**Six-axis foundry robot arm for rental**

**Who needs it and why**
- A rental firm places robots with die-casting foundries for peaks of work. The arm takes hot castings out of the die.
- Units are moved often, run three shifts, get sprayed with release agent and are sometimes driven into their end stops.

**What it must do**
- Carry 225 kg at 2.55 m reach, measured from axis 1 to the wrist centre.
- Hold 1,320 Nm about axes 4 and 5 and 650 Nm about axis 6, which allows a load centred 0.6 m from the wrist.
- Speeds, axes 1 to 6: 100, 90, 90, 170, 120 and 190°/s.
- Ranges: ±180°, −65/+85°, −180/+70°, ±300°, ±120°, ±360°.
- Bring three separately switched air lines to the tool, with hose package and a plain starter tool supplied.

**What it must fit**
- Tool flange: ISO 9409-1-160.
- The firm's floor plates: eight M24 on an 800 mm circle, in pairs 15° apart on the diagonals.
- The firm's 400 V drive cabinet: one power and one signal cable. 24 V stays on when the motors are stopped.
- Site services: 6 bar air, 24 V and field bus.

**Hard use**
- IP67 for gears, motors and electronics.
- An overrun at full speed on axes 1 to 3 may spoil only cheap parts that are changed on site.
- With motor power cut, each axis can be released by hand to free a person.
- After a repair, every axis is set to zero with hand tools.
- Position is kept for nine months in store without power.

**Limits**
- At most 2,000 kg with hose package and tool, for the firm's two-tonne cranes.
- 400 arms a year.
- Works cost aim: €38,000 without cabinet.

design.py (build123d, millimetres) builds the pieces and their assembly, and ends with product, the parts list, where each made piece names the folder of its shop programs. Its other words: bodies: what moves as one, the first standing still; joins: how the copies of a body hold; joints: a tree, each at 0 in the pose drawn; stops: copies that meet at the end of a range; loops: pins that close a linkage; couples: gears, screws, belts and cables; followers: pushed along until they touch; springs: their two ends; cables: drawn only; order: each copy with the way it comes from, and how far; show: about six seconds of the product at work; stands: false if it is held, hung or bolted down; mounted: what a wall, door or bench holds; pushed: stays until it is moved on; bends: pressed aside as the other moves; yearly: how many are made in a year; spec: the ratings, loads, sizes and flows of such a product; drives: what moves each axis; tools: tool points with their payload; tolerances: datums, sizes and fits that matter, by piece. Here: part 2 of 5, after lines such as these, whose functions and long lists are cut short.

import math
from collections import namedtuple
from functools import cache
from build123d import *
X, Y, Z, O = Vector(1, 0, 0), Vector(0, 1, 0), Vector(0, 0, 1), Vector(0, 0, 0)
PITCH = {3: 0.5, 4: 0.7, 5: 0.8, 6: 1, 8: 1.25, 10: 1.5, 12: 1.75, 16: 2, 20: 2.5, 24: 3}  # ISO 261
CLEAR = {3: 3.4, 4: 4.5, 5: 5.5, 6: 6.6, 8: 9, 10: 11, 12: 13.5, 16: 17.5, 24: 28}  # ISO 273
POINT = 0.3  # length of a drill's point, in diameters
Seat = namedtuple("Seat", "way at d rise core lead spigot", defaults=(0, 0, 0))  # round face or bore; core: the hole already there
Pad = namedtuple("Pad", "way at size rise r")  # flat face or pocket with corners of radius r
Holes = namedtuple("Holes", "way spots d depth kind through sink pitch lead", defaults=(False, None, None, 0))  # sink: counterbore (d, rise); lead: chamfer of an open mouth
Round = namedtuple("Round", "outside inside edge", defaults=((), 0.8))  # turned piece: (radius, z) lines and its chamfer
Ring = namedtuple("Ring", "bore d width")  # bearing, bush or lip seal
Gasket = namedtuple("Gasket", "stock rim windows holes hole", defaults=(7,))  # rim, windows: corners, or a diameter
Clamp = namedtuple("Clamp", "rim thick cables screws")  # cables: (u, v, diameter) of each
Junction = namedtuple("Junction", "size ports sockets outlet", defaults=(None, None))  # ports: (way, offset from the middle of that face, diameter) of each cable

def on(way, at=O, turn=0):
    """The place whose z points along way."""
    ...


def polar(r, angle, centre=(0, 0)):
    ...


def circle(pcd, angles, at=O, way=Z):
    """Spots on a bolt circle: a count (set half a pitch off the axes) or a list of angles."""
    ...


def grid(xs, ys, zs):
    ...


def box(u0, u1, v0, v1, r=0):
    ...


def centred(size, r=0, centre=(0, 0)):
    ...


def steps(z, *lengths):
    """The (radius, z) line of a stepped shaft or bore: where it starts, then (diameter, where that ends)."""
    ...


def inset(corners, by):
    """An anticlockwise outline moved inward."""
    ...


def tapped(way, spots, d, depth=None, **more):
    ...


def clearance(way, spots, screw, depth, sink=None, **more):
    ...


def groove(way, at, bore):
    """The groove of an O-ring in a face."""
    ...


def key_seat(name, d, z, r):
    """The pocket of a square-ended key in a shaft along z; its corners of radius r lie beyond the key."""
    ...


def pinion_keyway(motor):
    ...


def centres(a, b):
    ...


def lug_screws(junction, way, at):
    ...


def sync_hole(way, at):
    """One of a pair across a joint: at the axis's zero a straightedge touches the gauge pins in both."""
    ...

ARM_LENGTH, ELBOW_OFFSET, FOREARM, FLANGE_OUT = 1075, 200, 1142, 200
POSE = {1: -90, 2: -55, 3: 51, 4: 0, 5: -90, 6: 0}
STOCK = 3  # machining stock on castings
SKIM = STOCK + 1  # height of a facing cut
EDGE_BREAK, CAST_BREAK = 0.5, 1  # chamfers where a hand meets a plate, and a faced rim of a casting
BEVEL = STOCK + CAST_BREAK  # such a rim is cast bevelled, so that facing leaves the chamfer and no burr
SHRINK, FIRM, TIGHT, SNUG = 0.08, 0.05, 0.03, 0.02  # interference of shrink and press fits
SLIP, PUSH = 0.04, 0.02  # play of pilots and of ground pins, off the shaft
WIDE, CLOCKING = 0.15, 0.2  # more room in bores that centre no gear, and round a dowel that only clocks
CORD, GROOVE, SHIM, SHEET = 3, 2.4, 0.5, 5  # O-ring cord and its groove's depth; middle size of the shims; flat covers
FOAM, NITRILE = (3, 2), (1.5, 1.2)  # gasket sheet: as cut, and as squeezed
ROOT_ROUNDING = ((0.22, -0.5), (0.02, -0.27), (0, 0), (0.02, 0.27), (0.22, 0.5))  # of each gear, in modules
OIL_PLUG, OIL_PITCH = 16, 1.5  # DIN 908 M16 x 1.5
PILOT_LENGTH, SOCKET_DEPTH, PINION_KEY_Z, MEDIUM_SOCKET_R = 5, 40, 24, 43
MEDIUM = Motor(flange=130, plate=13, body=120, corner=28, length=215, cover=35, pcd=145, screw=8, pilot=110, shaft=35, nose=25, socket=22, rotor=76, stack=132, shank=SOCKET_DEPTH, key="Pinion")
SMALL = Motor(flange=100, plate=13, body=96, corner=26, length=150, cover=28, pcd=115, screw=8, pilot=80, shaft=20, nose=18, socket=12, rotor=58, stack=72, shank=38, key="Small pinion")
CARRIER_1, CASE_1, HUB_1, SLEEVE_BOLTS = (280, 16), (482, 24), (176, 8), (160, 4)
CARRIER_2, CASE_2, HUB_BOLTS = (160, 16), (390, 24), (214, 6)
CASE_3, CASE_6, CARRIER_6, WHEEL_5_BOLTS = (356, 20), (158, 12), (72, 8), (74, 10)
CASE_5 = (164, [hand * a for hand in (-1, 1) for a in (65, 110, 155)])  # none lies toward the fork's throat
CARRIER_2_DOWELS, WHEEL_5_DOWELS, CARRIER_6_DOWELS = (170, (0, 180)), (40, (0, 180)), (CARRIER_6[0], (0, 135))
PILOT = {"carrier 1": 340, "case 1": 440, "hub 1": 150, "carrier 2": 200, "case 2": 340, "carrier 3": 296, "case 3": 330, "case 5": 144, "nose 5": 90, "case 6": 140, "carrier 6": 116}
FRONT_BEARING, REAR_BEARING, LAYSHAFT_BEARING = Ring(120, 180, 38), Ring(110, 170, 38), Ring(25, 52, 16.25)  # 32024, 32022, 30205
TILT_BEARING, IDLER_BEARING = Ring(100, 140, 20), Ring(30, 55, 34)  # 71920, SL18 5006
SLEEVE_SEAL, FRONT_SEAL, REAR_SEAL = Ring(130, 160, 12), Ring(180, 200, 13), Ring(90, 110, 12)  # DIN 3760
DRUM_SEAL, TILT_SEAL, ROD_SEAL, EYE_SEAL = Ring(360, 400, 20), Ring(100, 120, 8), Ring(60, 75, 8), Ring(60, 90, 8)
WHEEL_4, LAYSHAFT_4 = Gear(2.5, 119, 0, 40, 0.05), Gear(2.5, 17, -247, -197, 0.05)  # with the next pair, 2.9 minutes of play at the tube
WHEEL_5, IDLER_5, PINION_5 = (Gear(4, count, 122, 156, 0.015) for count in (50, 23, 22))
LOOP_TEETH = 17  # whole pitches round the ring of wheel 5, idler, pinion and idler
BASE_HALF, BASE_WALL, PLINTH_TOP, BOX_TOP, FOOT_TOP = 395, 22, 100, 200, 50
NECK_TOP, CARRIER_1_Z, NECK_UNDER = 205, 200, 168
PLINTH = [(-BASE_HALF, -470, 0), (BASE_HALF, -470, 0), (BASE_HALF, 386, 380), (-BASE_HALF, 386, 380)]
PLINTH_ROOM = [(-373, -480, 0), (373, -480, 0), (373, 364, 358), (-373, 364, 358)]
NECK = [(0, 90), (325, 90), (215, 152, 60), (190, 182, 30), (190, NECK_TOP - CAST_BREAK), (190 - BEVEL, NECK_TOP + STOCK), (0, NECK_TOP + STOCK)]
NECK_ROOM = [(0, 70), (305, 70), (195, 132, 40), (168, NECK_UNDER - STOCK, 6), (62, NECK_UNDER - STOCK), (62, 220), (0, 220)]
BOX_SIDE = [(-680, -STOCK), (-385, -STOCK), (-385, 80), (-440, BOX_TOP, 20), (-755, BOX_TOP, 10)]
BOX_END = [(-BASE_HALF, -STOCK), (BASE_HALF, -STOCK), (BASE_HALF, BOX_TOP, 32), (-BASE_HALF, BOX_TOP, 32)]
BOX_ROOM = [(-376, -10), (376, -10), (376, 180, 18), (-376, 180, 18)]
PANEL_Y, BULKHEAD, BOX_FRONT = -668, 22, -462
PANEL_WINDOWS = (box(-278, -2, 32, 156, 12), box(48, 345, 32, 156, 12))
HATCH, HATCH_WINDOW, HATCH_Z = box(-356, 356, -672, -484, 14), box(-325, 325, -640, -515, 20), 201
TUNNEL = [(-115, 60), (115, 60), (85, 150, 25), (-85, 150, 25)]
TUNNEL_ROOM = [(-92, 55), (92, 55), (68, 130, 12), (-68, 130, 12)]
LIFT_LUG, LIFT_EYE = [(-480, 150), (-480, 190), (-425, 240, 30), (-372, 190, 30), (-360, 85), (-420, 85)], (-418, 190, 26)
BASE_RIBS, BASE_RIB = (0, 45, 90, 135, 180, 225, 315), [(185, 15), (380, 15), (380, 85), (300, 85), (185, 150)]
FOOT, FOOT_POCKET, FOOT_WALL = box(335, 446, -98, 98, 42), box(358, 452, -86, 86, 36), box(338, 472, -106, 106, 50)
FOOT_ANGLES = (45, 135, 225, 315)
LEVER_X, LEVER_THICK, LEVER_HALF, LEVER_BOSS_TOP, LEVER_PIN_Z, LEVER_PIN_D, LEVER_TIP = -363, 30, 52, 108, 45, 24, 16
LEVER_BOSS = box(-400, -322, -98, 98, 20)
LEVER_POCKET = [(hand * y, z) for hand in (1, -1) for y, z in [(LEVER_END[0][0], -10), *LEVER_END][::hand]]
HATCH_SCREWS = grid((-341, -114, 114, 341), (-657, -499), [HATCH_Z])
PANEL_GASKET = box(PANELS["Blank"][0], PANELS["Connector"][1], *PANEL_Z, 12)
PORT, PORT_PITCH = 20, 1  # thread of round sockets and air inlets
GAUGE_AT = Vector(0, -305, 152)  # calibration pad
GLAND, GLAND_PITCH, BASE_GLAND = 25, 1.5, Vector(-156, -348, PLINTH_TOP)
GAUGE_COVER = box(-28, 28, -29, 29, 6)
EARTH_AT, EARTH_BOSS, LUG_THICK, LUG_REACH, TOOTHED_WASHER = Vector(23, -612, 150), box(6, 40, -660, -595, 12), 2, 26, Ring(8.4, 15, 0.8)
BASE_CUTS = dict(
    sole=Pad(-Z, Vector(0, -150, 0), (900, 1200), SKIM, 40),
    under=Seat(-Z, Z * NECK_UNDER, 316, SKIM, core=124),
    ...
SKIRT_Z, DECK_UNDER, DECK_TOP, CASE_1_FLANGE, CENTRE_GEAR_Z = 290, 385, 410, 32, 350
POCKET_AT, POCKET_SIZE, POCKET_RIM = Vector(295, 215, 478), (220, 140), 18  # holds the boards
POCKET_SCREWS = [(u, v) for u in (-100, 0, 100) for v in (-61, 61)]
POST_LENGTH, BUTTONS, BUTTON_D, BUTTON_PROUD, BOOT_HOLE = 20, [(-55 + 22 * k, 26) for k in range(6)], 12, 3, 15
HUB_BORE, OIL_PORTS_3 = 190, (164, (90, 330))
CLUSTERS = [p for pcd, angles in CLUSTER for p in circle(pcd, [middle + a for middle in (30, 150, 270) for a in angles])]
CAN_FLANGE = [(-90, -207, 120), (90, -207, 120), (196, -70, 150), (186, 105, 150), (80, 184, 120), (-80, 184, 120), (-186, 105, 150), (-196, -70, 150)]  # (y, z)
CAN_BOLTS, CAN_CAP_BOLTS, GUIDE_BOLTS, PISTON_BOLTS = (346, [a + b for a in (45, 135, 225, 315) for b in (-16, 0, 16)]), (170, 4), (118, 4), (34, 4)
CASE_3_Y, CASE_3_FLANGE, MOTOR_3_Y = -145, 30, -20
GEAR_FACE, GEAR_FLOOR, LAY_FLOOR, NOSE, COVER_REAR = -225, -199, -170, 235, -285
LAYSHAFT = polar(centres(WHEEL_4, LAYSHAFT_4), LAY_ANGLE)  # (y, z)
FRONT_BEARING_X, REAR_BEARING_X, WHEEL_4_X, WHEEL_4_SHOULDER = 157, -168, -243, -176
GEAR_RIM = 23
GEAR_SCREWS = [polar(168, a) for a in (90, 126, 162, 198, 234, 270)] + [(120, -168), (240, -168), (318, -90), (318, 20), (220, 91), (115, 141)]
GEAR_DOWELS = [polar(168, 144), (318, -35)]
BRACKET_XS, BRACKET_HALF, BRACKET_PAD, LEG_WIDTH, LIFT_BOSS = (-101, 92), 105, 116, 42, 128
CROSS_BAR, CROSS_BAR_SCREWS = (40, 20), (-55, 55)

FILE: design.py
CROSS_BAR_CUTS = dict(
    screws=clearance(Z, grid([0], CROSS_BAR_SCREWS, [CROSS_BAR[1] / 2]), 12, CROSS_BAR[1]),
    **{name: tapped(way, [way * BRACKET_HALF], 10) for name, way in (("near", -Y), ("far", Y))},
)
COVER_LEVELS = ((GEAR_FACE + STOCK, 0), (-238, 1), (-254, 3.2), (-270, 10), (-281, 24), (COVER_REAR, 40))  # x, inset
COVER_ROOM_LEVELS = ((GEAR_FACE + 5, GEAR_RIM - 1), (-250, GEAR_RIM + 2), (-272, 42))
CAP_BOLTS, CAP_GRIP, CAP_BOSS_X, LAY_REAR = (212, (0, 120, 240)), 11, -262, -250
LAY_SHIM_X = LAY_REAR - LAYSHAFT_BEARING.width - SHIM
OIL_PORTS_4 = [Vector(COVER_REAR + STOCK, *at) for at in ((150, 50), (240, -105))]
COVER_CUTS = dict(
    face=Pad(X, Vector(GEAR_FACE, 75, 0), (560, 400), SKIM, 40),
    lay_bearing=Seat(X, Vector(LAY_SHIM_X, *LAYSHAFT), LAYSHAFT_BEARING.d - TIGHT, LAY_REAR - LAY_SHIM_X, lead=1),
    lay_relief=Seat(X, Vector(LAY_SHIM_X - 2, *LAYSHAFT), 42, 2),
    seal=Seat(X, X * (COVER_REAR - 4), REAR_SEAL.d, 17, core=100, lead=1),
    dowel=Holes(X, [Vector(GEAR_FACE, *GEAR_DOWELS[1])], 8, 13, "ream"),
    dowel_slot=Pad(X, Vector(GEAR_FACE - 13, *GEAR_DOWELS[0]), (10, 8 + SLIP), 13, 4),
    cap_face=Seat(-X, X * (COVER_REAR - 1), 260, SKIM, core=100),
    screws=clearance(-X, [Vector(GEAR_FACE - 30, *p) for p in GEAR_SCREWS], 8, 30, (20, SKIM)),
    cap_screws=tapped(-X, circle(*CAP_BOLTS, X * (COVER_REAR - 1), -X), 6, 14),
    **{f"plug_face_{k}": Seat(-X, at, 24, STOCK, lead=CAST_BREAK) for k, at in enumerate(OIL_PORTS_4, 1)},
    oil_4=tapped(-X, OIL_PORTS_4, OIL_PLUG, 10, through=True, pitch=OIL_PITCH),
)
CAP = [(0, -STOCK), (122, -STOCK), (119, 76, 12), (92, 96, 30), (0, 102)]
CAP_ROOM = [(0, -5), (115, -5), (112, 72, 8), (89, 89, 24), (0, 95)]
CAP_GLAND, CAP_GLAND_D, CAP_GLAND_WALL, GLAND_NUT = Vector(0, 116, 44), 40, 8, 6  # a plug of 26 passes the hole beside the other lead; the gland's halves then close on both
CAP_GLAND_HOLES = {"motor 5": -6, "motor 6": 8}
CAP_CUTS = dict(
    rim=Seat(-Z, O, 256, SKIM, core=170),
    screws=clearance(Z, circle(*CAP_BOLTS, Z * CAP_GRIP), 6, CAP_GRIP, (12, 3)),
    gland=Holes(Y, [CAP_GLAND], CAP_GLAND_D + 0.5, CAP_GLAND_WALL, "drill", True, (50, 6)),
)
TUBE_JOINT, SHAFT_BORE, WHEEL_4_SEAT, NUT_THREAD, NUT_PITCH, NUT_WIDTH = 240, 66, 100, 95, 2, 17  # lock nut KM 19
SHAFT_BOLTS = (156, 12)  # shaft and tube are two pieces, as the lathe takes 650
TUBE_SHAFT = Round(steps(-290, (REAR_SEAL.bore, -263), (NUT_THREAD, -244), (NUT_THREAD - 3, -240), (WHEEL_4_SEAT + SHRINK, WHEEL_4_SHOULDER), (REAR_BEARING.bore + TIGHT, -125), (112, 150),
                         (FRONT_BEARING.bore + TIGHT, FRONT_BEARING_X + FRONT_BEARING.width), (136, 215), (FRONT_SEAL.bore - SLIP, TUBE_JOINT)), steps(-290, (SHAFT_BORE, TUBE_JOINT)), 1)
TUBE_SHAFT_CUTS = dict(
    screws=clearance(Z, circle(*SHAFT_BOLTS, Z * TUBE_JOINT), 10, 25),
    keyway=key_seat("Wheel", WHEEL_4_SEAT, -208, 5),
)
# The wheel is shrunk on, which holds 4,700 N m without the key, and the nut clamps it to the shaft's shoulder.
WHEEL_4_BLANK = Round(steps(0, (302.5, WHEEL_4.z1), (140, WHEEL_4_SHOULDER - WHEEL_4_X)), steps(0, (WHEEL_4_SEAT, WHEEL_4_SHOULDER - WHEEL_4_X)))
WHEEL_SPACER = Round(steps(WHEEL_4_SHOULDER, (130, REAR_BEARING_X)), steps(WHEEL_4_SHOULDER, (REAR_BEARING.bore + 0.2, REAR_BEARING_X)), 0.5)  # faced to suit: it sets the bearings' preload
LAY_SEAT, LAY_JOURNAL = 30, LAYSHAFT_BEARING.bore + SNUG
LAYSHAFT_BLANK = Round(steps(-265.5, (LAY_JOURNAL, LAY_REAR), (32, -247), (47.5, -197), (LAY_SEAT + FIRM, -170.5), (LAY_JOURNAL, -154.5)), edge=0.5)
LAYSHAFT_CUTS = dict(keyway=key_seat("Layshaft", LAY_SEAT, -183.5, 3))
LAY_WHEEL_BLANK = Round(steps(0, (172.5, 20), (42, 26), (35, 27)), steps(0, (LAY_SEAT, 27)), 0.5)
PINION_4_SHANK, PINION_SCREW = MEDIUM.socket - PUSH, tapped(-Z, [Z * (SOCKET_DEPTH - MEDIUM.nose)], 8, 19)  # the thread lies in the socket's floor
PINION_4_BLANK = Round(steps(-35, (23.75, -10), (18, -4)) + steps(2, (PINION_4_SHANK, MEDIUM.shank)), steps(-35, (CLEAR[PINION_SCREW.d], MEDIUM.shank)), 0.4)
PINION_4_CUTS = dict(keyway=pinion_keyway(MEDIUM))

# ================================================================ arm tube (as the elbow housing)
TUBE_REAR, WRIST_JOINT, WRIST_PILOT, TUBE_FLAT = 237, 650, 176, 97
TUBE = [(0, TUBE_REAR - STOCK), (104 - BEVEL, TUBE_REAR - STOCK), (104, TUBE_REAR + CAST_BREAK), (104, 252, 4), (97, 262, 20), (92, 330, 200), (87, 628, 6), (117, 628, 3), (117, WRIST_JOINT + STOCK), (91, WRIST_JOINT + STOCK),
        (91, WRIST_JOINT + 8), (0, WRIST_JOINT + 8)]
TUBE_ROOM = [(0, 225), (56, 225), (56, 275, 8), (77, 305, 30), (75, 670), (0, 670)]
TUBE_RIDGE = [(-TUBE_FLAT - 1, -36, 6), (-60, -58), (60, -58), (TUBE_FLAT + 1, -36, 6), (TUBE_FLAT + 1, 36, 6), (60, 58), (-60, 58), (-TUBE_FLAT - 1, 36, 6)]  # (y, z)
WRIST_BOLTS = (206, [side + a for side in (90, 270) for a in (-50, -30, -10, 10, 30, 50)])
TUBE_LID_AT, TUBE_GAUGE_AT = Vector(396, 1 - TUBE_FLAT, 0), Vector(520, 1 - TUBE_FLAT, 0)
TUBE_LID, TUBE_WINDOW, TUBE_LID_SCREWS = box(-68, 68, -30, 30, 16), box(-44, 44, -19, 19, 14), 114
FLAT_ENDS = (315, 565)  # cast grooves, in which the facing cut for the covers runs out
WRIST_DOWEL = (206, [0])
# The leads of motors 5 and 6 lie in the tube as two greased coils, one between the turns of the other. 2.5 m of each are free between gland and clamp,
# so axis 4 twists them 120 degrees a metre; if the coils take it all, their radius goes from 45 to 62.
COIL_X, COIL_R, COIL_PITCH, COIL_TURNS = 314, 52, 27, 5
COIL_ENTRY = ((167, 23, 288), (105, 22, 219), (51, 37, 104), (15, 50, 51))  # from the shaft's bore: how far behind the coil, radius, degrees before it
COIL_END, COIL_EXIT = 100, (15, 64, 31)  # a coil ends so many degrees before its clamp; on the way there: advance, degrees, advance a radian
WRIST_CLAMP = Clamp(box(-68, 60, -14, 14, 6), 20, {"motor 5": (MEDIUM_SOCKET_R, 0, 14), "motor 6": (-56, 0, 10)}, clearance(Z, grid((-32, 14), [0], [20]), 6, 20))
CLAMP_POST = 60  # two of them stand the clamp off motor 5's cover, behind its plug
CLAMP_POSTS = tapped(Z, [Vector(p.X, p.Y, MEDIUM.length + MEDIUM.cover) for p in WRIST_CLAMP.screws.spots], 6, 10)
TUBE_CUTS = dict(
    rear=Seat(-X, X * TUBE_REAR, 220, SKIM, core=112),
    shaft_pilot=Seat(-X, X * TUBE_JOINT, FRONT_SEAL.bore, TUBE_JOINT - TUBE_REAR, core=112, lead=0.5),
    inner_ring=groove(-X, X * TUBE_JOINT, 130),
    outer_ring=groove(-X, X * TUBE_JOINT, 170),
    shaft_screws=tapped(-X, circle(*SHAFT_BOLTS, X * TUBE_JOINT, X), 10),
    end=Seat(X, X * (WRIST_JOINT + 5), 190, SKIM, core=146),
    flange=Seat(X, X * WRIST_JOINT, 244, 5, lead=1, spigot=WRIST_PILOT - SLIP),
    wrist_screws=clearance(X, circle(*WRIST_BOLTS, X * WRIST_JOINT, X), 10, WRIST_JOINT - 628),
    dowel=Holes(X, circle(*WRIST_DOWEL, X * WRIST_JOINT, X), 8 + CLOCKING, 13, "drill"),
    flat=Pad(-Y, Vector(sum(FLAT_ENDS) / 2, TUBE_LID_AT.Y, 0), (FLAT_ENDS[1] - FLAT_ENDS[0], 90), SKIM, 10),
    lid_screws=tapped(-Y, circle(TUBE_LID_SCREWS, (0, 180), TUBE_LID_AT, Y), 6, 13),
    gauge_screw=tapped(-Y, [TUBE_GAUGE_AT], 6, 13),
    sync_4=sync_hole(Z, Vector(245, 0, 104)),
)

# ================================================================ wrist fork (origin at the wrist centre, x along the tube)
def idler_angles():
    """How far the idlers lie off the line of centres, seen from the wheel and from the pinion, so that the teeth of both fit."""
    at_wheel = 20
    for _ in range(10):
        at_pinion = math.degrees(math.asin(polar(IDLER_TO_WHEEL, at_wheel)[1] / IDLER_TO_PINION))
        at_wheel += LOOP_TEETH - ((WHEEL_5.teeth + IDLER_5.teeth) * at_wheel + (PINION_5.teeth + IDLER_5.teeth) * at_pinion) / 180
    return at_wheel, at_pinion


IDLER_TO_WHEEL, IDLER_TO_PINION = centres(WHEEL_5, IDLER_5), centres(PINION_5, IDLER_5)
IDLER_ANGLE, PINION_ANGLE = idler_angles()
IDLERS = {hand: polar(IDLER_TO_WHEEL, 180 - hand * IDLER_ANGLE) for hand in (1, -1)}  # (x, z) of the two, which share the torque
FORK_REAR, MOTOR_5_X, CROSS_X = WRIST_JOINT - FOREARM, -302, polar(IDLER_TO_PINION, 180 + PINION_ANGLE, IDLERS[1])[0]
CHEEK_IN, BEARING_5_Y, GEAR_5_FLOOR, GEAR_5_FACE, CABLE_FACE, CARTRIDGE_Y = 90, 100, 120, 158, 122, 100
FORK_BARREL = [(0, FORK_REAR - STOCK), (117, FORK_REAR - STOCK), (117, -440, 100), (114, -330, 300), (114, -120), (0, -120)]
FORK_PAD, FORK_PAD_XS = [(0, 104), (22, 104), (16, 121, 3), (0, 121)], (-305, -228)  # under the barrel
FORK_ROOM = [(0, -500), (85, -500), (85, -458), (100, -445, 8), (100, MOTOR_5_X - STOCK, 10), (50, MOTOR_5_X - STOCK), (50, -250), (0, -250)]
GEAR_CHEEK = [(123, -123, 120), (123, 123, 120), (-262, 119, 75), (-326, 0, 75), (-262, -119, 75)]  # (x, z)
CABLE_CHEEK = [(123, -106, 104), (123, 106, 104), (-180, 120, 900), (-375, 108, 60), (-484, 48, 24), (-484, -48, 24), (-375, -108, 60), (-180, -120, 900)]
CHEEK_RIM, CABLE_CHEEK_LEVELS = 15, ((CABLE_FACE + STOCK, 0), (CHEEK_IN, 0), (60, 5), (25, 18))  # y, inset
THROAT = [(140, -140), (140, 140), (-207, 140), (-172, 88, 30), (-150, 68, 30), (-126, 26, 40), (-126, -26, 40), (-150, -68, 30), (-172, -88, 30), (-207, -140)]
CROWN_ROOM = [(-137, -24, 30), (-137, 24, 30), (-162, 62, 30), (-205, 88, 30), (-287, 88, 20), (-287, -88, 20), (-205, -88, 30), (-162, -62, 30)]
CABLE_WINDOW = [(-455, -28, 14), (-385, -62, 20), (-318, -62, 14), (-318, 62, 14), (-385, 62, 20), (-455, 28, 14)]
IDLER_FLOOR_Y, IDLER_SHANK, IDLER_HEAD, IDLER_HEAD_Y, IDLER_THROW = 95, 28, 36, 168, 0.2
GEAR_5_DOWELS, DOWEL_PLAY, IN_LINE = [(-200, 90), (-200, -90)], 0.03, 0.04  # IN_LINE: the zone for dowels and gear bores, cut in one set-up
IDLER_BORES = [(x - IDLER_THROW, z) for x, z in IDLERS.values()]
GEAR_5_SCREWS = [polar(115.5, a) for a in (-80, -27, 27, 80)] + [(x, side * z) for x, z in ((-105, 113), (-220, 111.5), (-290, 51)) for side in (-1, 1)]
CABLE_SCREWS = [(x, side * z) for x, z in ((55, 76), (-120, 94), (-335, 87)) for side in (-1, 1)]
FORK_CUTS = dict(
    gear_face=Pad(-Y, Vector(-100, -GEAR_5_FACE, 0), (490, 290), SKIM, 40),
    drive_bearing=Seat(-Y, Y * -BEARING_5_Y, TILT_BEARING.d, GEAR_5_FLOOR - BEARING_5_Y, core=112, lead=1),  # H7: the bearings come pressed on their shafts, and slide in
    drive_seal=Seat(-Y, Y * (1 - CHEEK_IN), TILT_SEAL.d, 11, core=112, lead=0.5),
    nose_bore=Seat(-Y, Vector(CROSS_X, -84, 0), PILOT["nose 5"], GEAR_5_FLOOR - 84, core=82, lead=1),
    **{f"idler_boss_{k}": Seat(-Y, Vector(x, -IDLER_5.z0, z), 46, SKIM) for k, (x, z) in enumerate(IDLER_BORES, 1)},
    **{f"idler_bore_{k}": Seat(-Y, Vector(x, -IDLER_FLOOR_Y, z), IDLER_SHANK, IDLER_5.z0 - IDLER_FLOOR_Y, lead=0.5) for k, (x, z) in enumerate(IDLER_BORES, 1)},
    gear_dowels=Holes(-Y, [Vector(x, -GEAR_5_FACE, z) for x, z in GEAR_5_DOWELS], 10, 14, "ream"),
    gear_screws=tapped(-Y, [Vector(x, -GEAR_5_FACE, z) for x, z in GEAR_5_SCREWS], 6, 13),
    cable_face=Pad(Y, Vector(-180, CABLE_FACE, 0), (660, 290), SKIM, 40),
    support_bearing=Seat(Y, Y * BEARING_5_Y, TILT_BEARING.d, CABLE_FACE - BEARING_5_Y, core=112, lead=1),
    support_seal=Seat(Y, Y * (CHEEK_IN - 1), TILT_SEAL.d, 11, core=112, lead=0.5),
    cartridge_seat=Seat(Y, Vector(CROSS_X, CARTRIDGE_Y, 0), 184, CABLE_FACE - CARTRIDGE_Y, core=136),
    cartridge_bore=Seat(Y, Vector(CROSS_X, 69, 0), PILOT["case 5"], CARTRIDGE_Y - 69, core=136, lead=1),
    cartridge_screws=tapped(Y, circle(*CASE_5, Vector(CROSS_X, CARTRIDGE_Y, 0), Y), 8),
    cable_screws=tapped(Y, [Vector(x, CABLE_FACE, z) for x, z in CABLE_SCREWS], 6, 13),
    rear=Seat(-X, X * FORK_REAR, 250, SKIM, core=170),
    tube_pilot=Seat(-X, X * (FORK_REAR + 7), WRIST_PILOT, 7, core=170, lead=1),
    tube_ring=groove(-X, X * FORK_REAR, 182),
    motor_5=Seat(-X, X * MOTOR_5_X, 168, SKIM, core=100),
    motor_5_pilot=Seat(-X, X * (MOTOR_5_X + 7), MEDIUM.pilot, 7, core=100, lead=1),
    motor_5_screws=tapped(-X, circle(MEDIUM.pcd, 4, X * MOTOR_5_X, X), 8, 15),
    tube_screws=tapped(-X, circle(*WRIST_BOLTS, X * FORK_REAR, X), 10, 21),
    dowel=Holes(-X, circle(*WRIST_DOWEL, X * FORK_REAR, X), 8, 12, "ream"),
    sync_5=sync_hole(Z, Vector(0, 106, 111.5)),
)
# the two wrist covers lie on z = 0 with their outsides up
WRIST_LID_TOP, WRIST_LID_UNDER, OIL_PORTS_5 = 16, 6, ((-232, 62), (-126, -84))
WRIST_LID_LEVELS, WRIST_LID_ROOM = ((-STOCK, 0), (2, 0.3), (7, 1), (13, 4.5), (WRIST_LID_TOP, 12)), ((-4, CHEEK_RIM), (WRIST_LID_UNDER, CHEEK_RIM + 7))
WRIST_LID_CUTS = dict(
    face=Pad(-Z, X * -100, (490, 290), SKIM, 40),
    **{f"idler_bore_{k}": Seat(-Z, Vector(*at, rise), IDLER_HEAD, rise, lead=0.5) for rise in [IDLER_HEAD_Y - GEAR_5_FACE + 0.3] for k, at in enumerate(IDLER_BORES, 1)},
    dowels=Holes(-Z, [Vector(*at) for at in GEAR_5_DOWELS], 10 + DOWEL_PLAY, 9, "ream"),
    screws=clearance(Z, [Vector(x, z, 5) for x, z in GEAR_5_SCREWS], 6, 5, (16, SKIM)),
    **{f"plug_face_{k}": Seat(Z, Vector(*at, WRIST_LID_TOP - 1), 28, STOCK, lead=CAST_BREAK) for k, at in enumerate(OIL_PORTS_5, 1)},
    oil_5=tapped(Z, [Vector(*at, WRIST_LID_TOP - 1) for at in OIL_PORTS_5], OIL_PLUG, 10, through=True, pitch=OIL_PITCH),
)
CABLE_COVER_LEVELS = ((-STOCK, 0, 0), (14, 2.5, 14), (29, 11, 44), (39, 28, 70), (43, 52, 84))  # z, inset, and how far the tail draws back
CABLE_COVER_WALL = 6
CABLE_COVER_CUTS = dict(
    face=Pad(-Z, X * -180, (660, 290), SKIM, 40),
    screws=clearance(Z, [Vector(x, z, 14) for x, z in CABLE_SCREWS], 6, 14, (13, SKIM)),
)
TILT_HALF, TILT_SLOT, HUB_5_Y, SUPPORT_BOLTS = 85, 55, 81, (76, 6)
DRIVE_FLOOR = HUB_5_Y - SHIM  # under the friction washer
WHEEL_5_FLOOR, END_CAP = 132, Ring(0, 95, 10)  # the cap keeps the oil from the screws
WHEEL_5_BLANK = Round(steps(HUB_5_Y, (TILT_BEARING.bore - SLIP, BEARING_5_Y - 2), (TILT_BEARING.bore + SNUG, 120), (112, WHEEL_5.z0), (208, WHEEL_5.z1)), steps(WHEEL_5_FLOOR, (END_CAP.d, WHEEL_5.z1)))
WHEEL_5_CUTS = dict(
    screws=clearance(-Z, circle(*WHEEL_5_BOLTS, Z * HUB_5_Y), 12, WHEEL_5_FLOOR - HUB_5_Y),
    dowels=Holes(-Z, circle(*WHEEL_5_DOWELS, Z * HUB_5_Y), 8 + CLOCKING, 13, "drill"),
)
IDLER_BLANK = Round(steps(IDLER_5.z0, (100, IDLER_5.z1)), steps(IDLER_5.z0, (IDLER_BEARING.d - SNUG, IDLER_5.z1)))
# Each pin is borne by fork and cover. Its bearing seat is eccentric: the two are turned until the train has no play, and set in retaining compound.
IDLER_SHOULDER, RELIEF = IDLER_5.z1 + 0.3, 2
IDLER_SEAT, IDLER_SEAT_SPAN = IDLER_BEARING.bore - PUSH / 2, (IDLER_5.z0 + 0.5, IDLER_SHOULDER - RELIEF)
IDLER_PIN = Round(steps(IDLER_FLOOR_Y, (IDLER_SHANK - PUSH, IDLER_SHOULDER), (IDLER_HEAD - PUSH, IDLER_HEAD_Y)), edge=0.5)
IDLER_PIN_CUTS = dict(puller=tapped(Z, [Z * IDLER_HEAD_Y], 10, 15))
SPLINES, SPLINE_ROOT, SPLINE_TIP, SPLINE_WIDTH = 8, 46, 54, 9  # ISO 14, 8 x 46 x 54
PINION_5_BLANK = Round(steps(PINION_5.z0, (96, PINION_5.z1)), steps(PINION_5.z0, (SPLINE_ROOT, PINION_5.z1)))
GROMMET = Ring(10, 50, 12)
SUPPORT_SHAFT = Round(steps(HUB_5_Y, (TILT_BEARING.bore - SLIP, BEARING_5_Y - 2), (TILT_BEARING.bore + SNUG, 120 + SHIM), (112, 128)), steps(HUB_5_Y, (GROMMET.d, 128)), 1)
SUPPORT_CUTS = dict(screws=clearance(Z, circle(*SUPPORT_BOLTS, Z * 128), 8, 128 - HUB_5_Y))

# ================================================================ tilt housing (origin at the wrist centre, x along axis 6)
MOTOR_6_X, CASE_6_X, CASE_6_FLANGE, DISC_X = 72, 130, 22, 170
TILT_R = 88
TILT_BODY = [(0, 36), (72, 36, 10), (TILT_R, 62, 25), (TILT_R, CASE_6_X - CAST_BREAK), (TILT_R - BEVEL, CASE_6_X + STOCK), (0, CASE_6_X + STOCK)]
TILT_EARS = [(-62, -63, 58), (75, -58, 10), (75, 58, 10), (-62, 63, 58)]
TILT_ROOM = [(0, 60), (36, 60), (36, 98), (67, 98), (67, 140), (0, 140)]
TILT_CUTS = dict(
    front=Seat(X, X * CASE_6_X, 190, SKIM, core=130),
    pilot_6=Seat(X, X * 95, PILOT["case 6"], CASE_6_X - 95, core=72, lead=1),
    case_screws=tapped(X, circle(*CASE_6, X * CASE_6_X, X), 8),
    motor_6=Pad(-X, X * MOTOR_6_X, (106, 280), SKIM, 40),
    motor_6_pilot=Seat(-X, X * 96, SMALL.pilot, 96 - MOTOR_6_X, core=72, lead=1),
    motor_6_screws=tapped(-X, circle(SMALL.pcd, 4, X * MOTOR_6_X, X), 8, 15),
    **{f"{name}_face": Seat(way, way * TILT_HALF, 200, SKIM) for name, way in (("drive", -Y), ("support", Y))},
    **{f"{name}_pilot": Seat(way, way * floor, TILT_BEARING.bore, TILT_HALF - floor, lead=0.5) for name, way, floor in (("drive", -Y, DRIVE_FLOOR), ("support", Y, HUB_5_Y))},
    cable_hole=Seat(Y, Y * (TILT_SLOT - 1), 46, HUB_5_Y - TILT_SLOT + 1),
    wheel_screws=tapped(-Y, circle(*WHEEL_5_BOLTS, Y * -DRIVE_FLOOR, Y), 12, DRIVE_FLOOR - TILT_SLOT, through=True),
    dowels=Holes(-Y, circle(*WHEEL_5_DOWELS, Y * -DRIVE_FLOOR, Y), 8, 12, "ream"),
    support_screws=tapped(Y, circle(*SUPPORT_BOLTS, Y * HUB_5_Y, Y), 8),
    sync_5=sync_hole(Z, Vector(0, 69, 61)),
    sync_6=sync_hole(Z, Vector(120, 0, 88)),
)
# ISO 9409-1-160-11-M12: eleven M12 and a 12 H7 pin hole on a circle of 160, recess 100 H7
FLANGE_PCD, FLANGE_RECESS = 160, 100
DISC = Round(steps(162, (172, 171), (200, FLANGE_OUT)), steps(162, (146, 167), (PILOT["carrier 6"], DISC_X), (30, 181), (92, 192), (FLANGE_RECESS, FLANGE_OUT)))
DISC_CUTS = dict(
    screws=clearance(Z, circle(*CARRIER_6, Z * 181), 10, 181 - DISC_X),
    dowels=Holes(-Z, circle(*CARRIER_6_DOWELS, Z * DISC_X), 6 + CLOCKING, 6, "drill"),
    tool_screws=tapped(Z, circle(FLANGE_PCD, range(30, 360, 30), Z * FLANGE_OUT), 12, 20),
    pin=Holes(Z, circle(FLANGE_PCD, [0], Z * FLANGE_OUT), 12, 14, "ream"),
    sync_6=sync_hole(Y, Vector(0, 100, 186)),
)

# ================================================================ tool (z from the flange)
TOOL_BOLTS, TOOL_PLATE_BOLTS, ADAPTER_TOP, TOOL_TOP, TOOL_PLATE_THICK = (FLANGE_PCD, (30, 60, 120, 150, 210, 240, 300, 330)), (FLANGE_PCD, range(15, 360, 60)), 32, 112, 15
ADAPTER = Round(steps(-6, (FLANGE_RECESS - SLIP, 0), (198, ADAPTER_TOP)), steps(-6, (70, ADAPTER_TOP - 7), (FLANGE_RECESS, ADAPTER_TOP)))
ADAPTER_CUTS = dict(screws=clearance(-Z, circle(*TOOL_BOLTS), 12, ADAPTER_TOP), pin=Holes(-Z, circle(FLANGE_PCD, [0]), 12 + CLOCKING, ADAPTER_TOP, "drill", True))
TOOL_BODY = Round(steps(ADAPTER_TOP - 6, (FLANGE_RECESS - SLIP, ADAPTER_TOP), (184, 62), (194, TOOL_TOP)), steps(ADAPTER_TOP - 6, (70, 50), (124, TOOL_TOP)))
TOOL_SADDLE, TOOL_PORT_Z = 180, 82
TOOL_PORTS, TOOL_PORT_R, AIR_WAY, ELBOW_REACH = (0, 90, 270), 95, 6, 18  # each port blows out through the tool plate
TOOL_BODY_CUTS = dict(
    screws=clearance(Z, circle(*TOOL_BOLTS, Z * 63), 12, 63 - ADAPTER_TOP, (20, TOOL_TOP - 63)),
    plate_screws=tapped(Z, circle(*TOOL_PLATE_BOLTS, Z * TOOL_TOP), 8, 13),
    air_ways=Holes(Z, circle(FLANGE_PCD, TOOL_PORTS, Z * TOOL_TOP), AIR_WAY, TOOL_TOP - TOOL_PORT_Z, "drill"),
    **{f"port_{a}": tapped(Vector(*polar(1, a)), [Vector(*polar(TOOL_PORT_R, a), TOOL_PORT_Z)], 12, 14, sink=(22, 3)) for a in (*TOOL_PORTS, TOOL_SADDLE)},
)
TOOL_PLATE_D, STUB_TURN = 196, -60
STUB, STUB_THICK, STUB_SCREWS = [(-48, 0), (48, 0), (-6, 178, 5), (-48, 166, 5)], 60, (-26, 22)
TOOL_PLATE_CUTS = dict(
    screws=clearance(Z, circle(*TOOL_PLATE_BOLTS, Z * TOOL_PLATE_THICK), 8, TOOL_PLATE_THICK),
    air_ways=Holes(Z, circle(FLANGE_PCD, TOOL_PORTS, Z * TOOL_PLATE_THICK), AIR_WAY, TOOL_PLATE_THICK, "drill", True),
    stub_screws=clearance(Z, [Vector(*polar(x, STUB_TURN), TOOL_PLATE_THICK) for x in STUB_SCREWS], 12, TOOL_PLATE_THICK),
)
STUB_CUTS = dict(screws=tapped(-Y, grid(STUB_SCREWS, [0], [STUB_THICK / 2]), 12), holes=tapped(-X, grid([-48], [125], (14, 46)), 8))

# ================================================================ hose package (as the elbow housing)
LEG_THICK, LEG_RADIUS, LEG_FOOT, TABLE_Z, TABLE_THICK = 5, 8, 107, 210, 15
TABLE = [(-195, -70, 8), (-122, -70, 8), (-122, -110, 4), (373, -110, 8), (373, 110, 8), (-195, 110, 8)]
TABLE_SCREWS_Y = (-25, 70)
RAIL_D, RAIL_WALL, RAIL_X, RAIL_Y, RAIL_Z = 35, 6, (85, 690), -70, 262
RAIL_BLOCK_XS, RAIL_BLOCK_LENGTH, RAIL_BLOCK_SCREWS = (90, 320), 50, (-25, 25)
RAIL_RISE = RAIL_Z - TABLE_Z - TABLE_THICK
RAIL_BLOCK = [(-36, -RAIL_RISE), (36, -RAIL_RISE), (36, 29, 16), (-36, 29, 16)]
RAIL_BLOCK_CUTS = dict(
    bore=Seat(Z, -Z, RAIL_D + 0.2, RAIL_BLOCK_LENGTH + 1),
    screws=tapped(-Y, grid(RAIL_BLOCK_SCREWS, [-RAIL_RISE], [RAIL_BLOCK_LENGTH - 12]), 8, 18),
    set_screw=tapped(Y, [Vector(0, 29, RAIL_BLOCK_LENGTH / 2)], 8, 13, through=True),
)
HOSE_D, HOSE_AT, CLAMP_XS, CLAMP_THICK = 52, (-56, 38), (143, 575), 28
HOSE_CLAMP = [(29, -29, 20), (29, 29, 14), (-18, 29, 11), (-18, 72, 14), (-44, 76, 11), (-46, 96, 4), (-66, 96, 4), (-66, 72, 11), (-93, 68, 14), (-93, 8, 25), (-28, -29, 25)]
HOSE_CLAMP_CUTS = dict(
    rail=Seat(Z, -Z, RAIL_D + 0.2, CLAMP_THICK + 1),
    hose=Seat(Z, Vector(*HOSE_AT, -1), HOSE_D + 1, CLAMP_THICK + 1),
    set_screw=tapped(Y, [Vector(2, 29, CLAMP_THICK / 2)], 8, 14, through=True),
    latch_screw=tapped(-X, [Vector(-66, 87, CLAMP_THICK / 2)], 6, 21, through=True),
)
VALVE_AT, VALVE_SIZE, VALVE_SCREWS = Vector(-40, 22, TABLE_Z + TABLE_THICK), (300, 70, 112), 284
GUIDE_PLATE_X, GUIDE_PLATE_Y, GUIDE_PLATE_FOOT, GUIDE_PLATE_LIP = (233, 327), -122, 62, 62
GUIDE_PLATE_THICK, GUIDE_PLATE_WINDOW, GUIDE_PLATE_SCREWS = 5, box(245, 315, 100, 184, 14), ((256, -82), (304, -82))
GUIDE_PLATE_RADIUS = 10
GUIDE_SLOT = box(258, 302, GUIDE_PLATE_FOOT - 1, 101)  # the cables go up through it into the window, and the gate shuts it
GATE, GATE_SCREWS = box(*GUIDE_PLATE_X, GUIDE_PLATE_FOOT - 6, 95, 4), ((246, 78), (314, 78))
GATE_CUTS = dict(screws=tapped(Z, [Vector(*at, GUIDE_PLATE_THICK) for at in GATE_SCREWS], 6, GUIDE_PLATE_THICK, through=True))
TABLE_CLAMP_Y = -8
TABLE_CLAMP = Clamp(box(243, 317, 114, TABLE_Z, 4), 24, {"trunk": (280, 168, 36), "customer": (266, 133, 26), "air": (296, 133, 16)}, tapped(Y, grid((253, 307), [TABLE_Z], [12]), 6, 13))
CUSTOMER_BOX_AT = Vector(-4, 30, TABLE_Z)
CUSTOMER_BOX = Junction((100, 120, 70), {"customer": (X, Y * -30, 26), "valves": (-Y, O, 9)})
TABLE_CUTS = dict(
    valve_screws=tapped(Z, circle(VALVE_SCREWS, (0, 180), VALVE_AT), 6, TABLE_THICK, through=True),
    leg_screws=tapped(-Z, grid(BRACKET_XS, TABLE_SCREWS_Y, [TABLE_Z]), 8, TABLE_THICK, through=True),
    guide_screws=tapped(-Z, [Vector(x, y, TABLE_Z) for x, y in GUIDE_PLATE_SCREWS], 6, TABLE_THICK, through=True),
    box_screws=lug_screws(CUSTOMER_BOX, -Z, CUSTOMER_BOX_AT)._replace(depth=TABLE_THICK, through=True),
    clamp_screws=clearance(Z, [Vector(p.X, TABLE_CLAMP_Y - p.Z, VALVE_AT.Z) for p in TABLE_CLAMP.screws.spots], 6, TABLE_THICK),
    block_screws=clearance(Z, grid([x + RAIL_BLOCK_LENGTH - 12 for x in RAIL_BLOCK_XS], [RAIL_Y + y for y in RAIL_BLOCK_SCREWS], [VALVE_AT.Z]), 8, TABLE_THICK),
)

# ================================================================ gaskets
GASKETS = {
    "Panel": Gasket(FOAM, PANEL_GASKET, PANEL_WINDOWS, [(p.X, p.Z) for p in BASE_CUTS["panel_screws"].spots]),
    "Base cover": Gasket(FOAM, HATCH, [HATCH_WINDOW], HATCH_SCREWS),
    "Board cover": Gasket(FOAM, centred(POCKET_SIZE, 16), [inset(centred(POCKET_SIZE, 16), POCKET_RIM)], POCKET_SCREWS),
    "Rear cap": Gasket(FOAM, 244, [180], circle(*CAP_BOLTS)),
    "Tube cover": Gasket(FOAM, TUBE_LID, [TUBE_WINDOW], circle(TUBE_LID_SCREWS, (0, 180))),
    "Wrist cable cover": Gasket(FOAM, CABLE_CHEEK, [[*CABLE_WINDOW[:2], (66, -62, 60), (66, 62, 60), *CABLE_WINDOW[-2:]]], CABLE_SCREWS),
    "Balancer": Gasket(NITRILE, inset(CAN_FLANGE, 2), [320], circle(*CAN_BOLTS), CLEAR[12]),
}

# ================================================================ bought parts
RUN, RESOLVER_D = 0.04, 52  # running play inside units
SLEEVE_RING_R, CARRIER_2_GRIP, CARRIER_6_FACE = SLEEVE_SEAL.bore / 2 + GROOVE, 135, DISC_X - CASE_6_X - SHIM
SCREW_HEADS = {3: (5.5, 2.5), 4: (7, 3), 6: (10, 5), 8: (13, 6), 10: (16, 8), 12: (18, 10), 16: (24, 14)}  # ISO 4762: head, key
SPIGOT = {name: (d - SLIP) / 2 for name, d in PILOT.items()}
# Parts of the reducers: (radius, z) profile, holes, O-ring groove (bore, face, way into the metal)
UNIT_PARTS = {
    "Reducer 1 carrier": ([(SLEEVE_RING_R, CARRIER_1_Z), (SPIGOT["carrier 1"], CARRIER_1_Z, 1), (170, 240), (190, 240), (190, 300), (170, 300), (170, 335), (100, 335), (100, 325), (106, 325), (106, 310), (69, 310),
                           (69, 215), (65.3, 210), (65.3, CARRIER_1_Z + CORD + 1), (SLEEVE_RING_R, CARRIER_1_Z + CORD + 1)],
                          dict(screws=tapped(-Z, circle(*CARRIER_1, Z * CARRIER_1_Z), 16)), (315, CARRIER_1_Z, 1)),
    "Reducer 1 case": ([(170 + RUN, 212), (205, 212, 6), (218, 258), (260, 258, 2), (260, SKIRT_Z), (SPIGOT["case 1"], SKIRT_Z), (SPIGOT["case 1"], 335, 2), (170 + RUN, 335), (170 + RUN, 300 + RUN),
                        (190 + RUN, 300 + RUN), (190 + RUN, 240 - RUN), (170 + RUN, 240 - RUN)],
                       dict(screws=clearance(-Z, circle(*CASE_1, Z * 258), 12, CASE_1_FLANGE), oil=tapped(Y, [Vector(0, 204, 230)], OIL_PLUG, 34, through=True, sink=(24, 10), pitch=OIL_PITCH)), (450, SKIRT_Z, -1)),
    "Reducer 1 input hub": ([(69, 310 + RUN), (106 - RUN, 310 + RUN), (106 - RUN, 325 - RUN), (100 - RUN, 325 - RUN), (100 - RUN, CENTRE_GEAR_Z), (SPIGOT["hub 1"], CENTRE_GEAR_Z), (SPIGOT["hub 1"], 360, 1), (69, 360)],
                            dict(screws=tapped(Z, circle(*HUB_1, Z * CENTRE_GEAR_Z), 8)), None),
    "Reducer 2 carrier": ([(25, SHIM), (94, SHIM), (94, RUN), (SPIGOT["carrier 2"], RUN, 1), (SPIGOT["carrier 2"], 10), (145, 10), (145, 50), (160, 50), (160, 130), (145, 130), (145, 172), (25, 172)],
                          dict(screws=clearance(Z, circle(*CARRIER_2, Z * CARRIER_2_GRIP), 16, CARRIER_2_GRIP, (27, 38)),
                               dowels=Holes(-Z, circle(*CARRIER_2_DOWELS, Z * SHIM), 8, 12, "ream")), (186, 0, 1)),
    "Reducer 2 case": ([(145 + RUN, 14), (180, 14, 3), (180, 145), (215, 145, 2), (215, 175), (SPIGOT["case 2"], 175), (SPIGOT["case 2"], 180, 1), (0, 180), (0, 173), (145 + RUN, 173), (145 + RUN, 130 + RUN),
                        (160 + RUN, 130 + RUN), (160 + RUN, 50 - RUN), (145 + RUN, 50 - RUN)],
                       dict(screws=clearance(-Z, circle(*CASE_2, Z * 145), 12, 30), access=Holes(Z, [p.rotate(Axis.Z, POSE[2]) for p in circle(*CARRIER_2, Z * 180)], 26, 7, "drill", True)), (355, 175, -1)),
    "Reducer 3 carrier": ([(25, -90), (120, -90, 3), (120, -64), (140, -64), (140, -45), (152, -45), (152, 5), (SPIGOT["carrier 3"], 5), (SPIGOT["carrier 3"], 49, 1), (0, 49), (0, 35), (25, 35)],
                          dict(screws=tapped(Z, [p + Z * 49 for p in CLUSTERS], 12, 25), oil=tapped(Z, circle(*OIL_PORTS_3, Z * 49), OIL_PLUG, 14, pitch=OIL_PITCH),
                               oil_ways=Holes(-Z, circle(*OIL_PORTS_3, Z * -90), 12, 122, "drill")), (280, 49, -1)),
    "Reducer 3 case": ([(140 + RUN, -66), (SPIGOT["case 3"], -66, 3), (SPIGOT["case 3"], 0), (190, 0), (190, CASE_3_FLANGE, 2), (162, CASE_3_FLANGE), (162, 42), (148 + RUN, 42), (148 + RUN, 5 + RUN),
                        (152 + RUN, 5 + RUN), (152 + RUN, -45 - RUN), (140 + RUN, -45 - RUN)], dict(screws=clearance(Z, circle(*CASE_3, Z * CASE_3_FLANGE), 12, CASE_3_FLANGE)), (333, 0, 1)),
    "Gearbox 5 case": ([(0, -13), (91, -13, 2), (91, 0), (SPIGOT["case 5"], 0), (SPIGOT["case 5"], 175, 3), (SPIGOT["nose 5"], 175), (SPIGOT["nose 5"], 218, 2), (30 + RUN, 218), (30 + RUN, 168 + RUN),
                        (56 + RUN, 168 + RUN), (56 + RUN, 130 - RUN), (50, 130 - RUN), (50, 0), (30, 0), (30, 45), (15 + RUN, 45), (15 + RUN, 35 + RUN), (22 + RUN, 35 + RUN), (22 + RUN, 15 - RUN), (0, 15 - RUN)],
                       dict(inlet=Seat(-X, Vector(-64, 0, CARTRIDGE_Y), 44, 10), pinion_bore=Seat(-X, Vector(-40, 0, CARTRIDGE_Y), 35 + 2 * RUN, 30),
                            pinion_bearings=Seat(-X, Vector(RUN - 52, 0, CARTRIDGE_Y), 48 + 2 * RUN, 10 + 2 * RUN), screws=clearance(-Z, circle(*CASE_5, Z * -13), 8, 13),
                            oil=tapped(-Z, circle(80, (90, 270), Z * -13), OIL_PLUG, 13, through=True, pitch=OIL_PITCH)), (146, 0, -1)),
    "Gearbox 5 bevel pinion": ([(0, 31), (15.5, 31), (22, 44), (17.5, 44), (17.5, 52), (24, 52), (24, 62), (17.5, 62), (17.5, 65), (10, 65), (10, 40), (0, 40)], {}, None),
    "Gearbox 5 bevel wheel": ([(0, 15), (22, 15), (22, 35), (15, 35), (15, 66), (44, 66), (44, 77.7), (31, 84.2), (15, 84.2), (15, 160), (0, 160)], {}, None),
    "Gearbox 5 planet carrier": ([(15 + RUN, 130), (56, 130), (56, 168), (30, 168), (30, 222), ((SPLINE_ROOT + TIGHT) / 2, 222), ((SPLINE_ROOT + TIGHT) / 2, 256, 1), (0, 256), (0, 161), (15 + RUN, 161)], {}, None),
    "Reducer 6 carrier": ([(13, -30), (54, -30), (54, -20), (62, -20), (62, 18), (SPIGOT["carrier 6"], 18), (SPIGOT["carrier 6"], 40 - RUN, 1), (51, 40 - RUN), (51, CARRIER_6_FACE),
                           (0, CARRIER_6_FACE), (0, 28), (13, 28)],
                          dict(screws=tapped(Z, circle(*CARRIER_6, Z * CARRIER_6_FACE), 10, 22), oil=tapped(Z, [Z * CARRIER_6_FACE], OIL_PLUG, 12, through=True, pitch=OIL_PITCH),
                               dowels=Holes(Z, circle(*CARRIER_6_DOWELS, Z * CARRIER_6_FACE), 6, 11, "ream")), (100, 40, -1)),
    "Reducer 6 case": ([(54 + RUN, -33), (SPIGOT["case 6"], -33, 2), (SPIGOT["case 6"], 0), (88, 0), (88, CASE_6_FLANGE, 1), (70, CASE_6_FLANGE), (70, 35), (58 + RUN, 35), (58 + RUN, 18 + RUN),
                        (62 + RUN, 18 + RUN), (62 + RUN, -20 - RUN), (54 + RUN, -20 - RUN)], dict(screws=clearance(Z, circle(*CASE_6, Z * CASE_6_FLANGE), 8, CASE_6_FLANGE)), (141, 0, 1)),
}
# thread, pitch, its length, across flats, height of the hexagon (0: a socket), barrel, height, bore, the bore's floor
FITTINGS = {
    "Oil plug": (OIL_PLUG, OIL_PITCH, 10.5, 8, 0, 21, 4.5, 0, -3),
    "Cable gland": (GLAND, GLAND_PITCH, 8, 29, 7, 27, 24, 19, -8),
    "Split gland": (CAP_GLAND_D, GLAND_PITCH, 16, 43, 7, 34, 22, 0, 22),
    "Motor plug": (23, 1, 8, 26, 8, 25, 30, 18, 28),
    "Power plug": (32, 1.5, 8, 44, 10, 42, 46, 18, 44),
    "Grease nipple": (8, 1, 6, 9, 4, 6.5, 11, 2, 8),
    "Signal socket": (PORT, PORT_PITCH, 14, 27, 4, 24, 20, 18, 6),
    "Air union": (PORT, PORT_PITCH, 14, 27, 10, 21, 30, 12, -14),
    "Board spacer": (3, PITCH[3], 5, 5.5, POST_LENGTH, 5, POST_LENGTH, 3, POST_LENGTH - 8),
    "Clamp post": (6, PITCH[6], 8, 10, CLAMP_POST, 9, CLAMP_POST, 6, CLAMP_POST - 14),
}


# ================================================================ sketches and features
def plan(z=0):
    return Plane.XY.offset(z)


def side(y=0):
    return Plane.XZ.offset(-y)


def end(x=0):
    return Plane.YZ.offset(x)


def outline(plane, corners):
    """A sketch from corners (u, v) or (u, v, radius)."""
    points, bends = [Vector(*c[:2]) for c in corners], []
    for k, (p, corner) in enumerate(zip(points, corners)):
        r = corner[2] if len(corner) > 2 else 0
        back, ahead = (points[k - 1] - p).normalized(), (points[(k + 1) % len(points)] - p).normalized()
        half = math.radians(back.get_angle(ahead)) / 2
        bends.append([p + back * (r / math.tan(half)), p + (back + ahead).normalized() * (r / math.sin(half) - r), p + ahead * (r / math.tan(half))] if r else [p])
    edges = []
    for bend, after in zip(bends, bends[1:] + bends[:1]):
        if len(bend) > 1:
            edges.append(Edge.make_three_point_arc(*bend))
        if (after[0] - bend[-1]).length > 1e-6:
            edges.append(Edge.make_line(bend[-1], after[0]))
    return plane.location * Face(Wire(edges))


def disc(plane, d, centre=(0, 0)):
    return plane.location * Pos(*centre) * Face(Wire.make_circle(d / 2))


def hexagon(flats):
    return [polar(flats / math.sqrt(3), 60 * k) for k in range(6)]


def octagon(flats, corner, r=0):
    a, b = flats / 2, flats / 2 - corner
    return [(a, -b, r), (a, b, r), (b, a, r), (-b, a, r), (-a, b, r), (-a, -b, r), (-b, -a, r), (b, -a, r)]


def spun(profile, way=Z, at=O, mode=Mode.ADD):
    """Revolves a (radius, height) profile about way."""
    radial = -Z if abs(way.Z) < 0.5 else X
    return revolve(outline(Plane(origin=at, x_dir=radial, z_dir=radial.cross(way)), profile), Axis(at, way), mode=mode)


def pulled(sketch, run, mode=Mode.ADD):
    """Extrudes a sketch along the vector run."""
    return extrude(sketch, amount=run.length, dir=run.normalized(), mode=mode)


def cushion(sketch, run, near=0, far=0, bevel=0):
    """An extrusion whose near and far rims are rounded, or whose far rim is bevelled."""
    with BuildPart() as block:
        pulled(sketch, run)
        for k, size, dress in ((0, near, fillet), (-1, far, fillet), (-1, bevel, chamfer)):
            if size:
                dress(block.faces().sort_by(Axis(O, run))[k].edges(), size)
    return block.part


def dressed_plate(sketch, thick):
    """A plate whose rim is chamfered on both sides."""
    with BuildPart() as plate:
        extrude(sketch, amount=thick)
        chamfer(plate.faces().filter_by(Axis.Z).edges(), EDGE_BREAK)
    return plate.part


def screw_pockets(holes, d):
    """Pockets for screw heads are cast in; only a bevelled seat on each floor is faced."""
    foot = holes.d / 2 + 3.5
    for at in holes.spots:
        spun([(0, STOCK), (foot - BEVEL, STOCK), (foot, -CAST_BREAK), (d / 2, -CAST_BREAK), (d / 2 + 0.7, 32), (0, 32)], holes.way, at, Mode.SUBTRACT)


def blend(builder, r):
    """Rounds the seam where the last feature meets the body."""
    fillet(builder.edges(Select.NEW), r)


def chamfered(piece):
    """Outside and inside lines of a turned piece, with its square outer corners broken."""
    outside, inside = list(piece.outside), list(piece.inside)
    bottom, top = outside[0][1], outside[-1][1]
    lines = []
    for line, sense in ((outside, 1), (inside, -1)):
        if not line:
            lines.append([])
            continue
        first, last = ((0 if sense > 0 or z != limit else 1000, z) for z, limit in ((line[0][1], bottom), (line[-1][1], top)))
        path, broken = [Vector(*p) for p in (first, *line, last)], []
        for a, b, c in zip(path, path[1:], path[2:]):
            u, v = (b - a).normalized(), (c - b).normalized()
            size = min(piece.edge, (b - a).length * 0.4, (c - b).length * 0.4)
            broken += [b - u * size, b + v * size] if u.cross(v).Z * sense > 0.999 else [b]
        lines.append([(p.X, p.Y) for p in broken])
    return lines


def turned(piece):
    """Revolves a turned piece about z."""
    for line, mode in zip(chamfered(piece), (Mode.ADD, Mode.SUBTRACT)):
        if line:
            spun([(0, line[0][1]), *line, (0, line[-1][1])], mode=mode)


def tap_drill(holes):
    return round(holes.d - (holes.pitch or PITCH[holes.d]) + 0.01, 1)


def drilled(holes):
    """Diameter and full depth of the drill that starts a hole."""
    if holes.kind == "tap":
        return tap_drill(holes), holes.depth + 2.5 * (holes.pitch or PITCH[holes.d])
    if holes.kind == "ream":
        return round(holes.d) - 0.2, holes.depth + 1.5
    if holes.kind == "full ream":  # down to the drill's cone
        return holes.d - 0.25, holes.depth
    return holes.d, holes.depth + 0.5 * holes.through


def cutters(cut):
    """The room that a machined feature takes out."""
    if isinstance(cut, Pad):
        return [Solid.extrude(outline(Plane(on(cut.way, cut.at)), centred(cut.size, cut.r)), cut.way * cut.rise)]
    r = cut.d / 2
    if isinstance(cut, Seat):
        spots, s, lead, top = [cut.at], cut.spigot / 2, cut.lead, cut.rise
        if s:
            line = [(s, 0), (r, 0), (r, top + 0.5)] + ([(s - lead - 0.5, top + 0.5), (s, top - lead)] if lead else [(s, top + 0.5)])
        else:
            line = [(0, 0), (r, 0)] + ([(r, top - lead), (r + lead + 0.5, top + 0.5), (0, top + 0.5)] if lead else [(r, top), (0, top)])
    else:
        spots, (d, depth) = cut.spots, drilled(cut)
        line = [(0, -depth - POINT * d), (d / 2, -depth)] + ([(d / 2, -cut.depth)] * (depth > cut.depth) + [(r, -cut.depth)]) * (d < cut.d)
        line += [(r, 0), (cut.sink[0] / 2, 0), (cut.sink[0] / 2, cut.sink[1]), (0, cut.sink[1])] if cut.sink else [(r, -cut.lead), (r + cut.lead + 0.5, 0.5), (0, 0.5)] if cut.lead else [(r, 0.5), (0, 0.5)]
    tool = Solid.revolve(outline(Plane.XZ, line), 360, Axis.Z)
    return [on(cut.way, p) * tool for p in spots]


def machine(cuts):
    """Cuts faces and seats one after another, then all holes."""
    for cut in cuts.values():
        if not isinstance(cut, Holes):
            add(cutters(cut), mode=Mode.SUBTRACT)
    holes = [tool for cut in cuts.values() if isinstance(cut, Holes) for tool in cutters(cut)]
    if holes:
        add(holes, mode=Mode.SUBTRACT)


def pierce(plane, d, spots):
    """Round holes right through a plate."""
    if spots:
        extrude([disc(plane, d, tuple(p)[:2]) for p in spots], amount=40, both=True, mode=Mode.SUBTRACT)


def teeth(gear):
    """Cuts involute tooth gaps of 20 degrees, with a tooth on +x."""
    m, count = gear.module, gear.teeth
    pitch, pressure = m * count / 2, math.radians(20)
    base, root, tip = pitch * math.cos(pressure), pitch - 1.25 * m, pitch + 1.05 * m

    def flank(r, sense):
        roll = math.acos(min(base / r, 1))
        half = (math.pi / 2 - gear.thinned / m) / count + math.tan(pressure) - pressure - math.tan(roll) + roll
        return Vector(*polar(r, 180 / count + sense * math.degrees(math.pi / count - half)), gear.z0)

    start = max(base, root)
    left, right = ([flank(start + (tip - start) * (k / 5) ** 1.5, sense) for k in range(6)] for sense in (-1, 1))
    floor = [Edge.make_line(left[0], right[0])]
    if root < base:  # under the base circle the hob leaves a round root
        rounding = [Vector(*polar(root + rise * m, 180 / count + math.degrees(aside * m / (root + rise * m))), gear.z0) for rise, aside in ROOT_ROUNDING]
        floor = [Edge.make_spline([left[0], *rounding, right[0]])]
    gap = Face(Wire([Edge.make_spline(left), Edge.make_three_point_arc(left[-1], Vector(*polar(tip, 180 / count), gear.z0), right[-1]), Edge.make_spline(right), *floor]))
    with PolarLocations(0, count):
        add(Solid.extrude(gap, Z * (gear.z1 - gear.z0)), mode=Mode.SUBTRACT, clean=False)


def keyway_top(key, bore):
    return bore / 2 + key[1] - key[3] + 0.3


def keyway(key, bore, start=0, length=200):
    extrude(outline(plan(start), box(0, keyway_top(key, bore), -key[0] / 2, key[0] / 2)), amount=length, mode=Mode.SUBTRACT)


def splined(tip):
    """The corners of straight-sided splines."""
    half, step = SPLINE_WIDTH / 2, 360 / SPLINES
    rib = ((half / math.tan(math.radians(step / 2)), -half), (tip / 2, -half), (tip / 2, half))
    return [polar(v, k * step + 90, polar(u, k * step)) for k in range(SPLINES) for u, v in rib]


# ================================================================ castings, as they leave the sand and as machined
@cache
def base_casting():
    with BuildPart() as room:
        pulled(outline(plan(-10), PLINTH_ROOM), Z * (PLINTH_TOP - BASE_WALL + 10))
        spun(NECK_ROOM)
        pulled(outline(side(-470), TUNNEL_ROOM), Y * 320)
        for angle in BASE_RIBS:
            extrude(Rot(0, 0, angle) * outline(side(), BASE_RIB), amount=9, both=True, mode=Mode.SUBTRACT)
        for angle in FOOT_ANGLES:
            pulled(Rot(0, 0, angle) * outline(plan(-10), FOOT_WALL), Z * 120, Mode.SUBTRACT)
        pulled(outline(plan(14), inset(LEVER_BOSS, -8)), Z * 100, Mode.SUBTRACT)
    with BuildPart() as rear_box:
        pulled(outline(end(-BASE_HALF), BOX_SIDE), X * 2 * BASE_HALF)
        pulled(outline(side(-800), BOX_END), Y * 500, Mode.INTERSECT)
    with BuildPart() as casting:
        pulled(outline(plan(-STOCK), PLINTH), Z * (PLINTH_TOP + STOCK))
        fillet(casting.edges().group_by(Axis.Z)[-1].sort_by(Axis.Y)[1:], 14)
        spun(NECK)
        blend(casting, 80)
        pulled(outline(side(-450), TUNNEL), Y * 300)
        blend(casting, 14)
        add(rear_box.part)
        add(cushion(outline(plan(BOX_TOP - 5), HATCH), Z * (HATCH_Z + STOCK - BOX_TOP + 5), bevel=BEVEL))
        add(cushion(Pos(GAUGE_AT) * outline(plan(-10), inset(GAUGE_COVER, -4)), Z * (10 + STOCK), bevel=BEVEL))
        add(cushion(outline(plan(-STOCK), LEVER_BOSS), Z * (LEVER_BOSS_TOP + STOCK), far=2))
        for x in (-BASE_HALF + 3, BASE_HALF - 27):
            add(cushion(outline(end(x), LIFT_LUG), X * 24, 5, 5))
            pulled(disc(end(x - 5), LIFT_EYE[2], LIFT_EYE[:2]), X * 34, Mode.SUBTRACT)
        for angle in FOOT_ANGLES:
            pulled(Rot(0, 0, angle) * outline(plan(-STOCK), FOOT), Z * (FOOT_TOP + 2 * STOCK))
            add(cushion(Rot(0, 0, angle) * outline(plan(FOOT_TOP + STOCK), FOOT_POCKET), Z * 80), mode=Mode.SUBTRACT)
        add(room.part, mode=Mode.SUBTRACT)
        pulled(outline(side(BOX_FRONT), BOX_ROOM), Y * (PANEL_Y + BULKHEAD - BOX_FRONT), Mode.SUBTRACT)
        pulled(outline(side(PANEL_Y), BOX_ROOM), Y * -120, Mode.SUBTRACT)
        pulled([outline(side(PANEL_Y - 1), window) for window in PANEL_WINDOWS], Y * 30, Mode.SUBTRACT)
        pulled(outline(plan(170), HATCH_WINDOW), Z * 50, Mode.SUBTRACT)
        pulled(outline(plan(EARTH_AT.Z + STOCK), EARTH_BOSS), Z * -30)
        extrude(outline(end(LEVER_X), LEVER_POCKET), amount=LEVER_THICK / 2 + 1, both=True, mode=Mode.SUBTRACT)
    return casting.part


def make_base():
    with BuildPart() as base:
        add(base_casting())
        machine(BASE_CUTS)
    return base.part
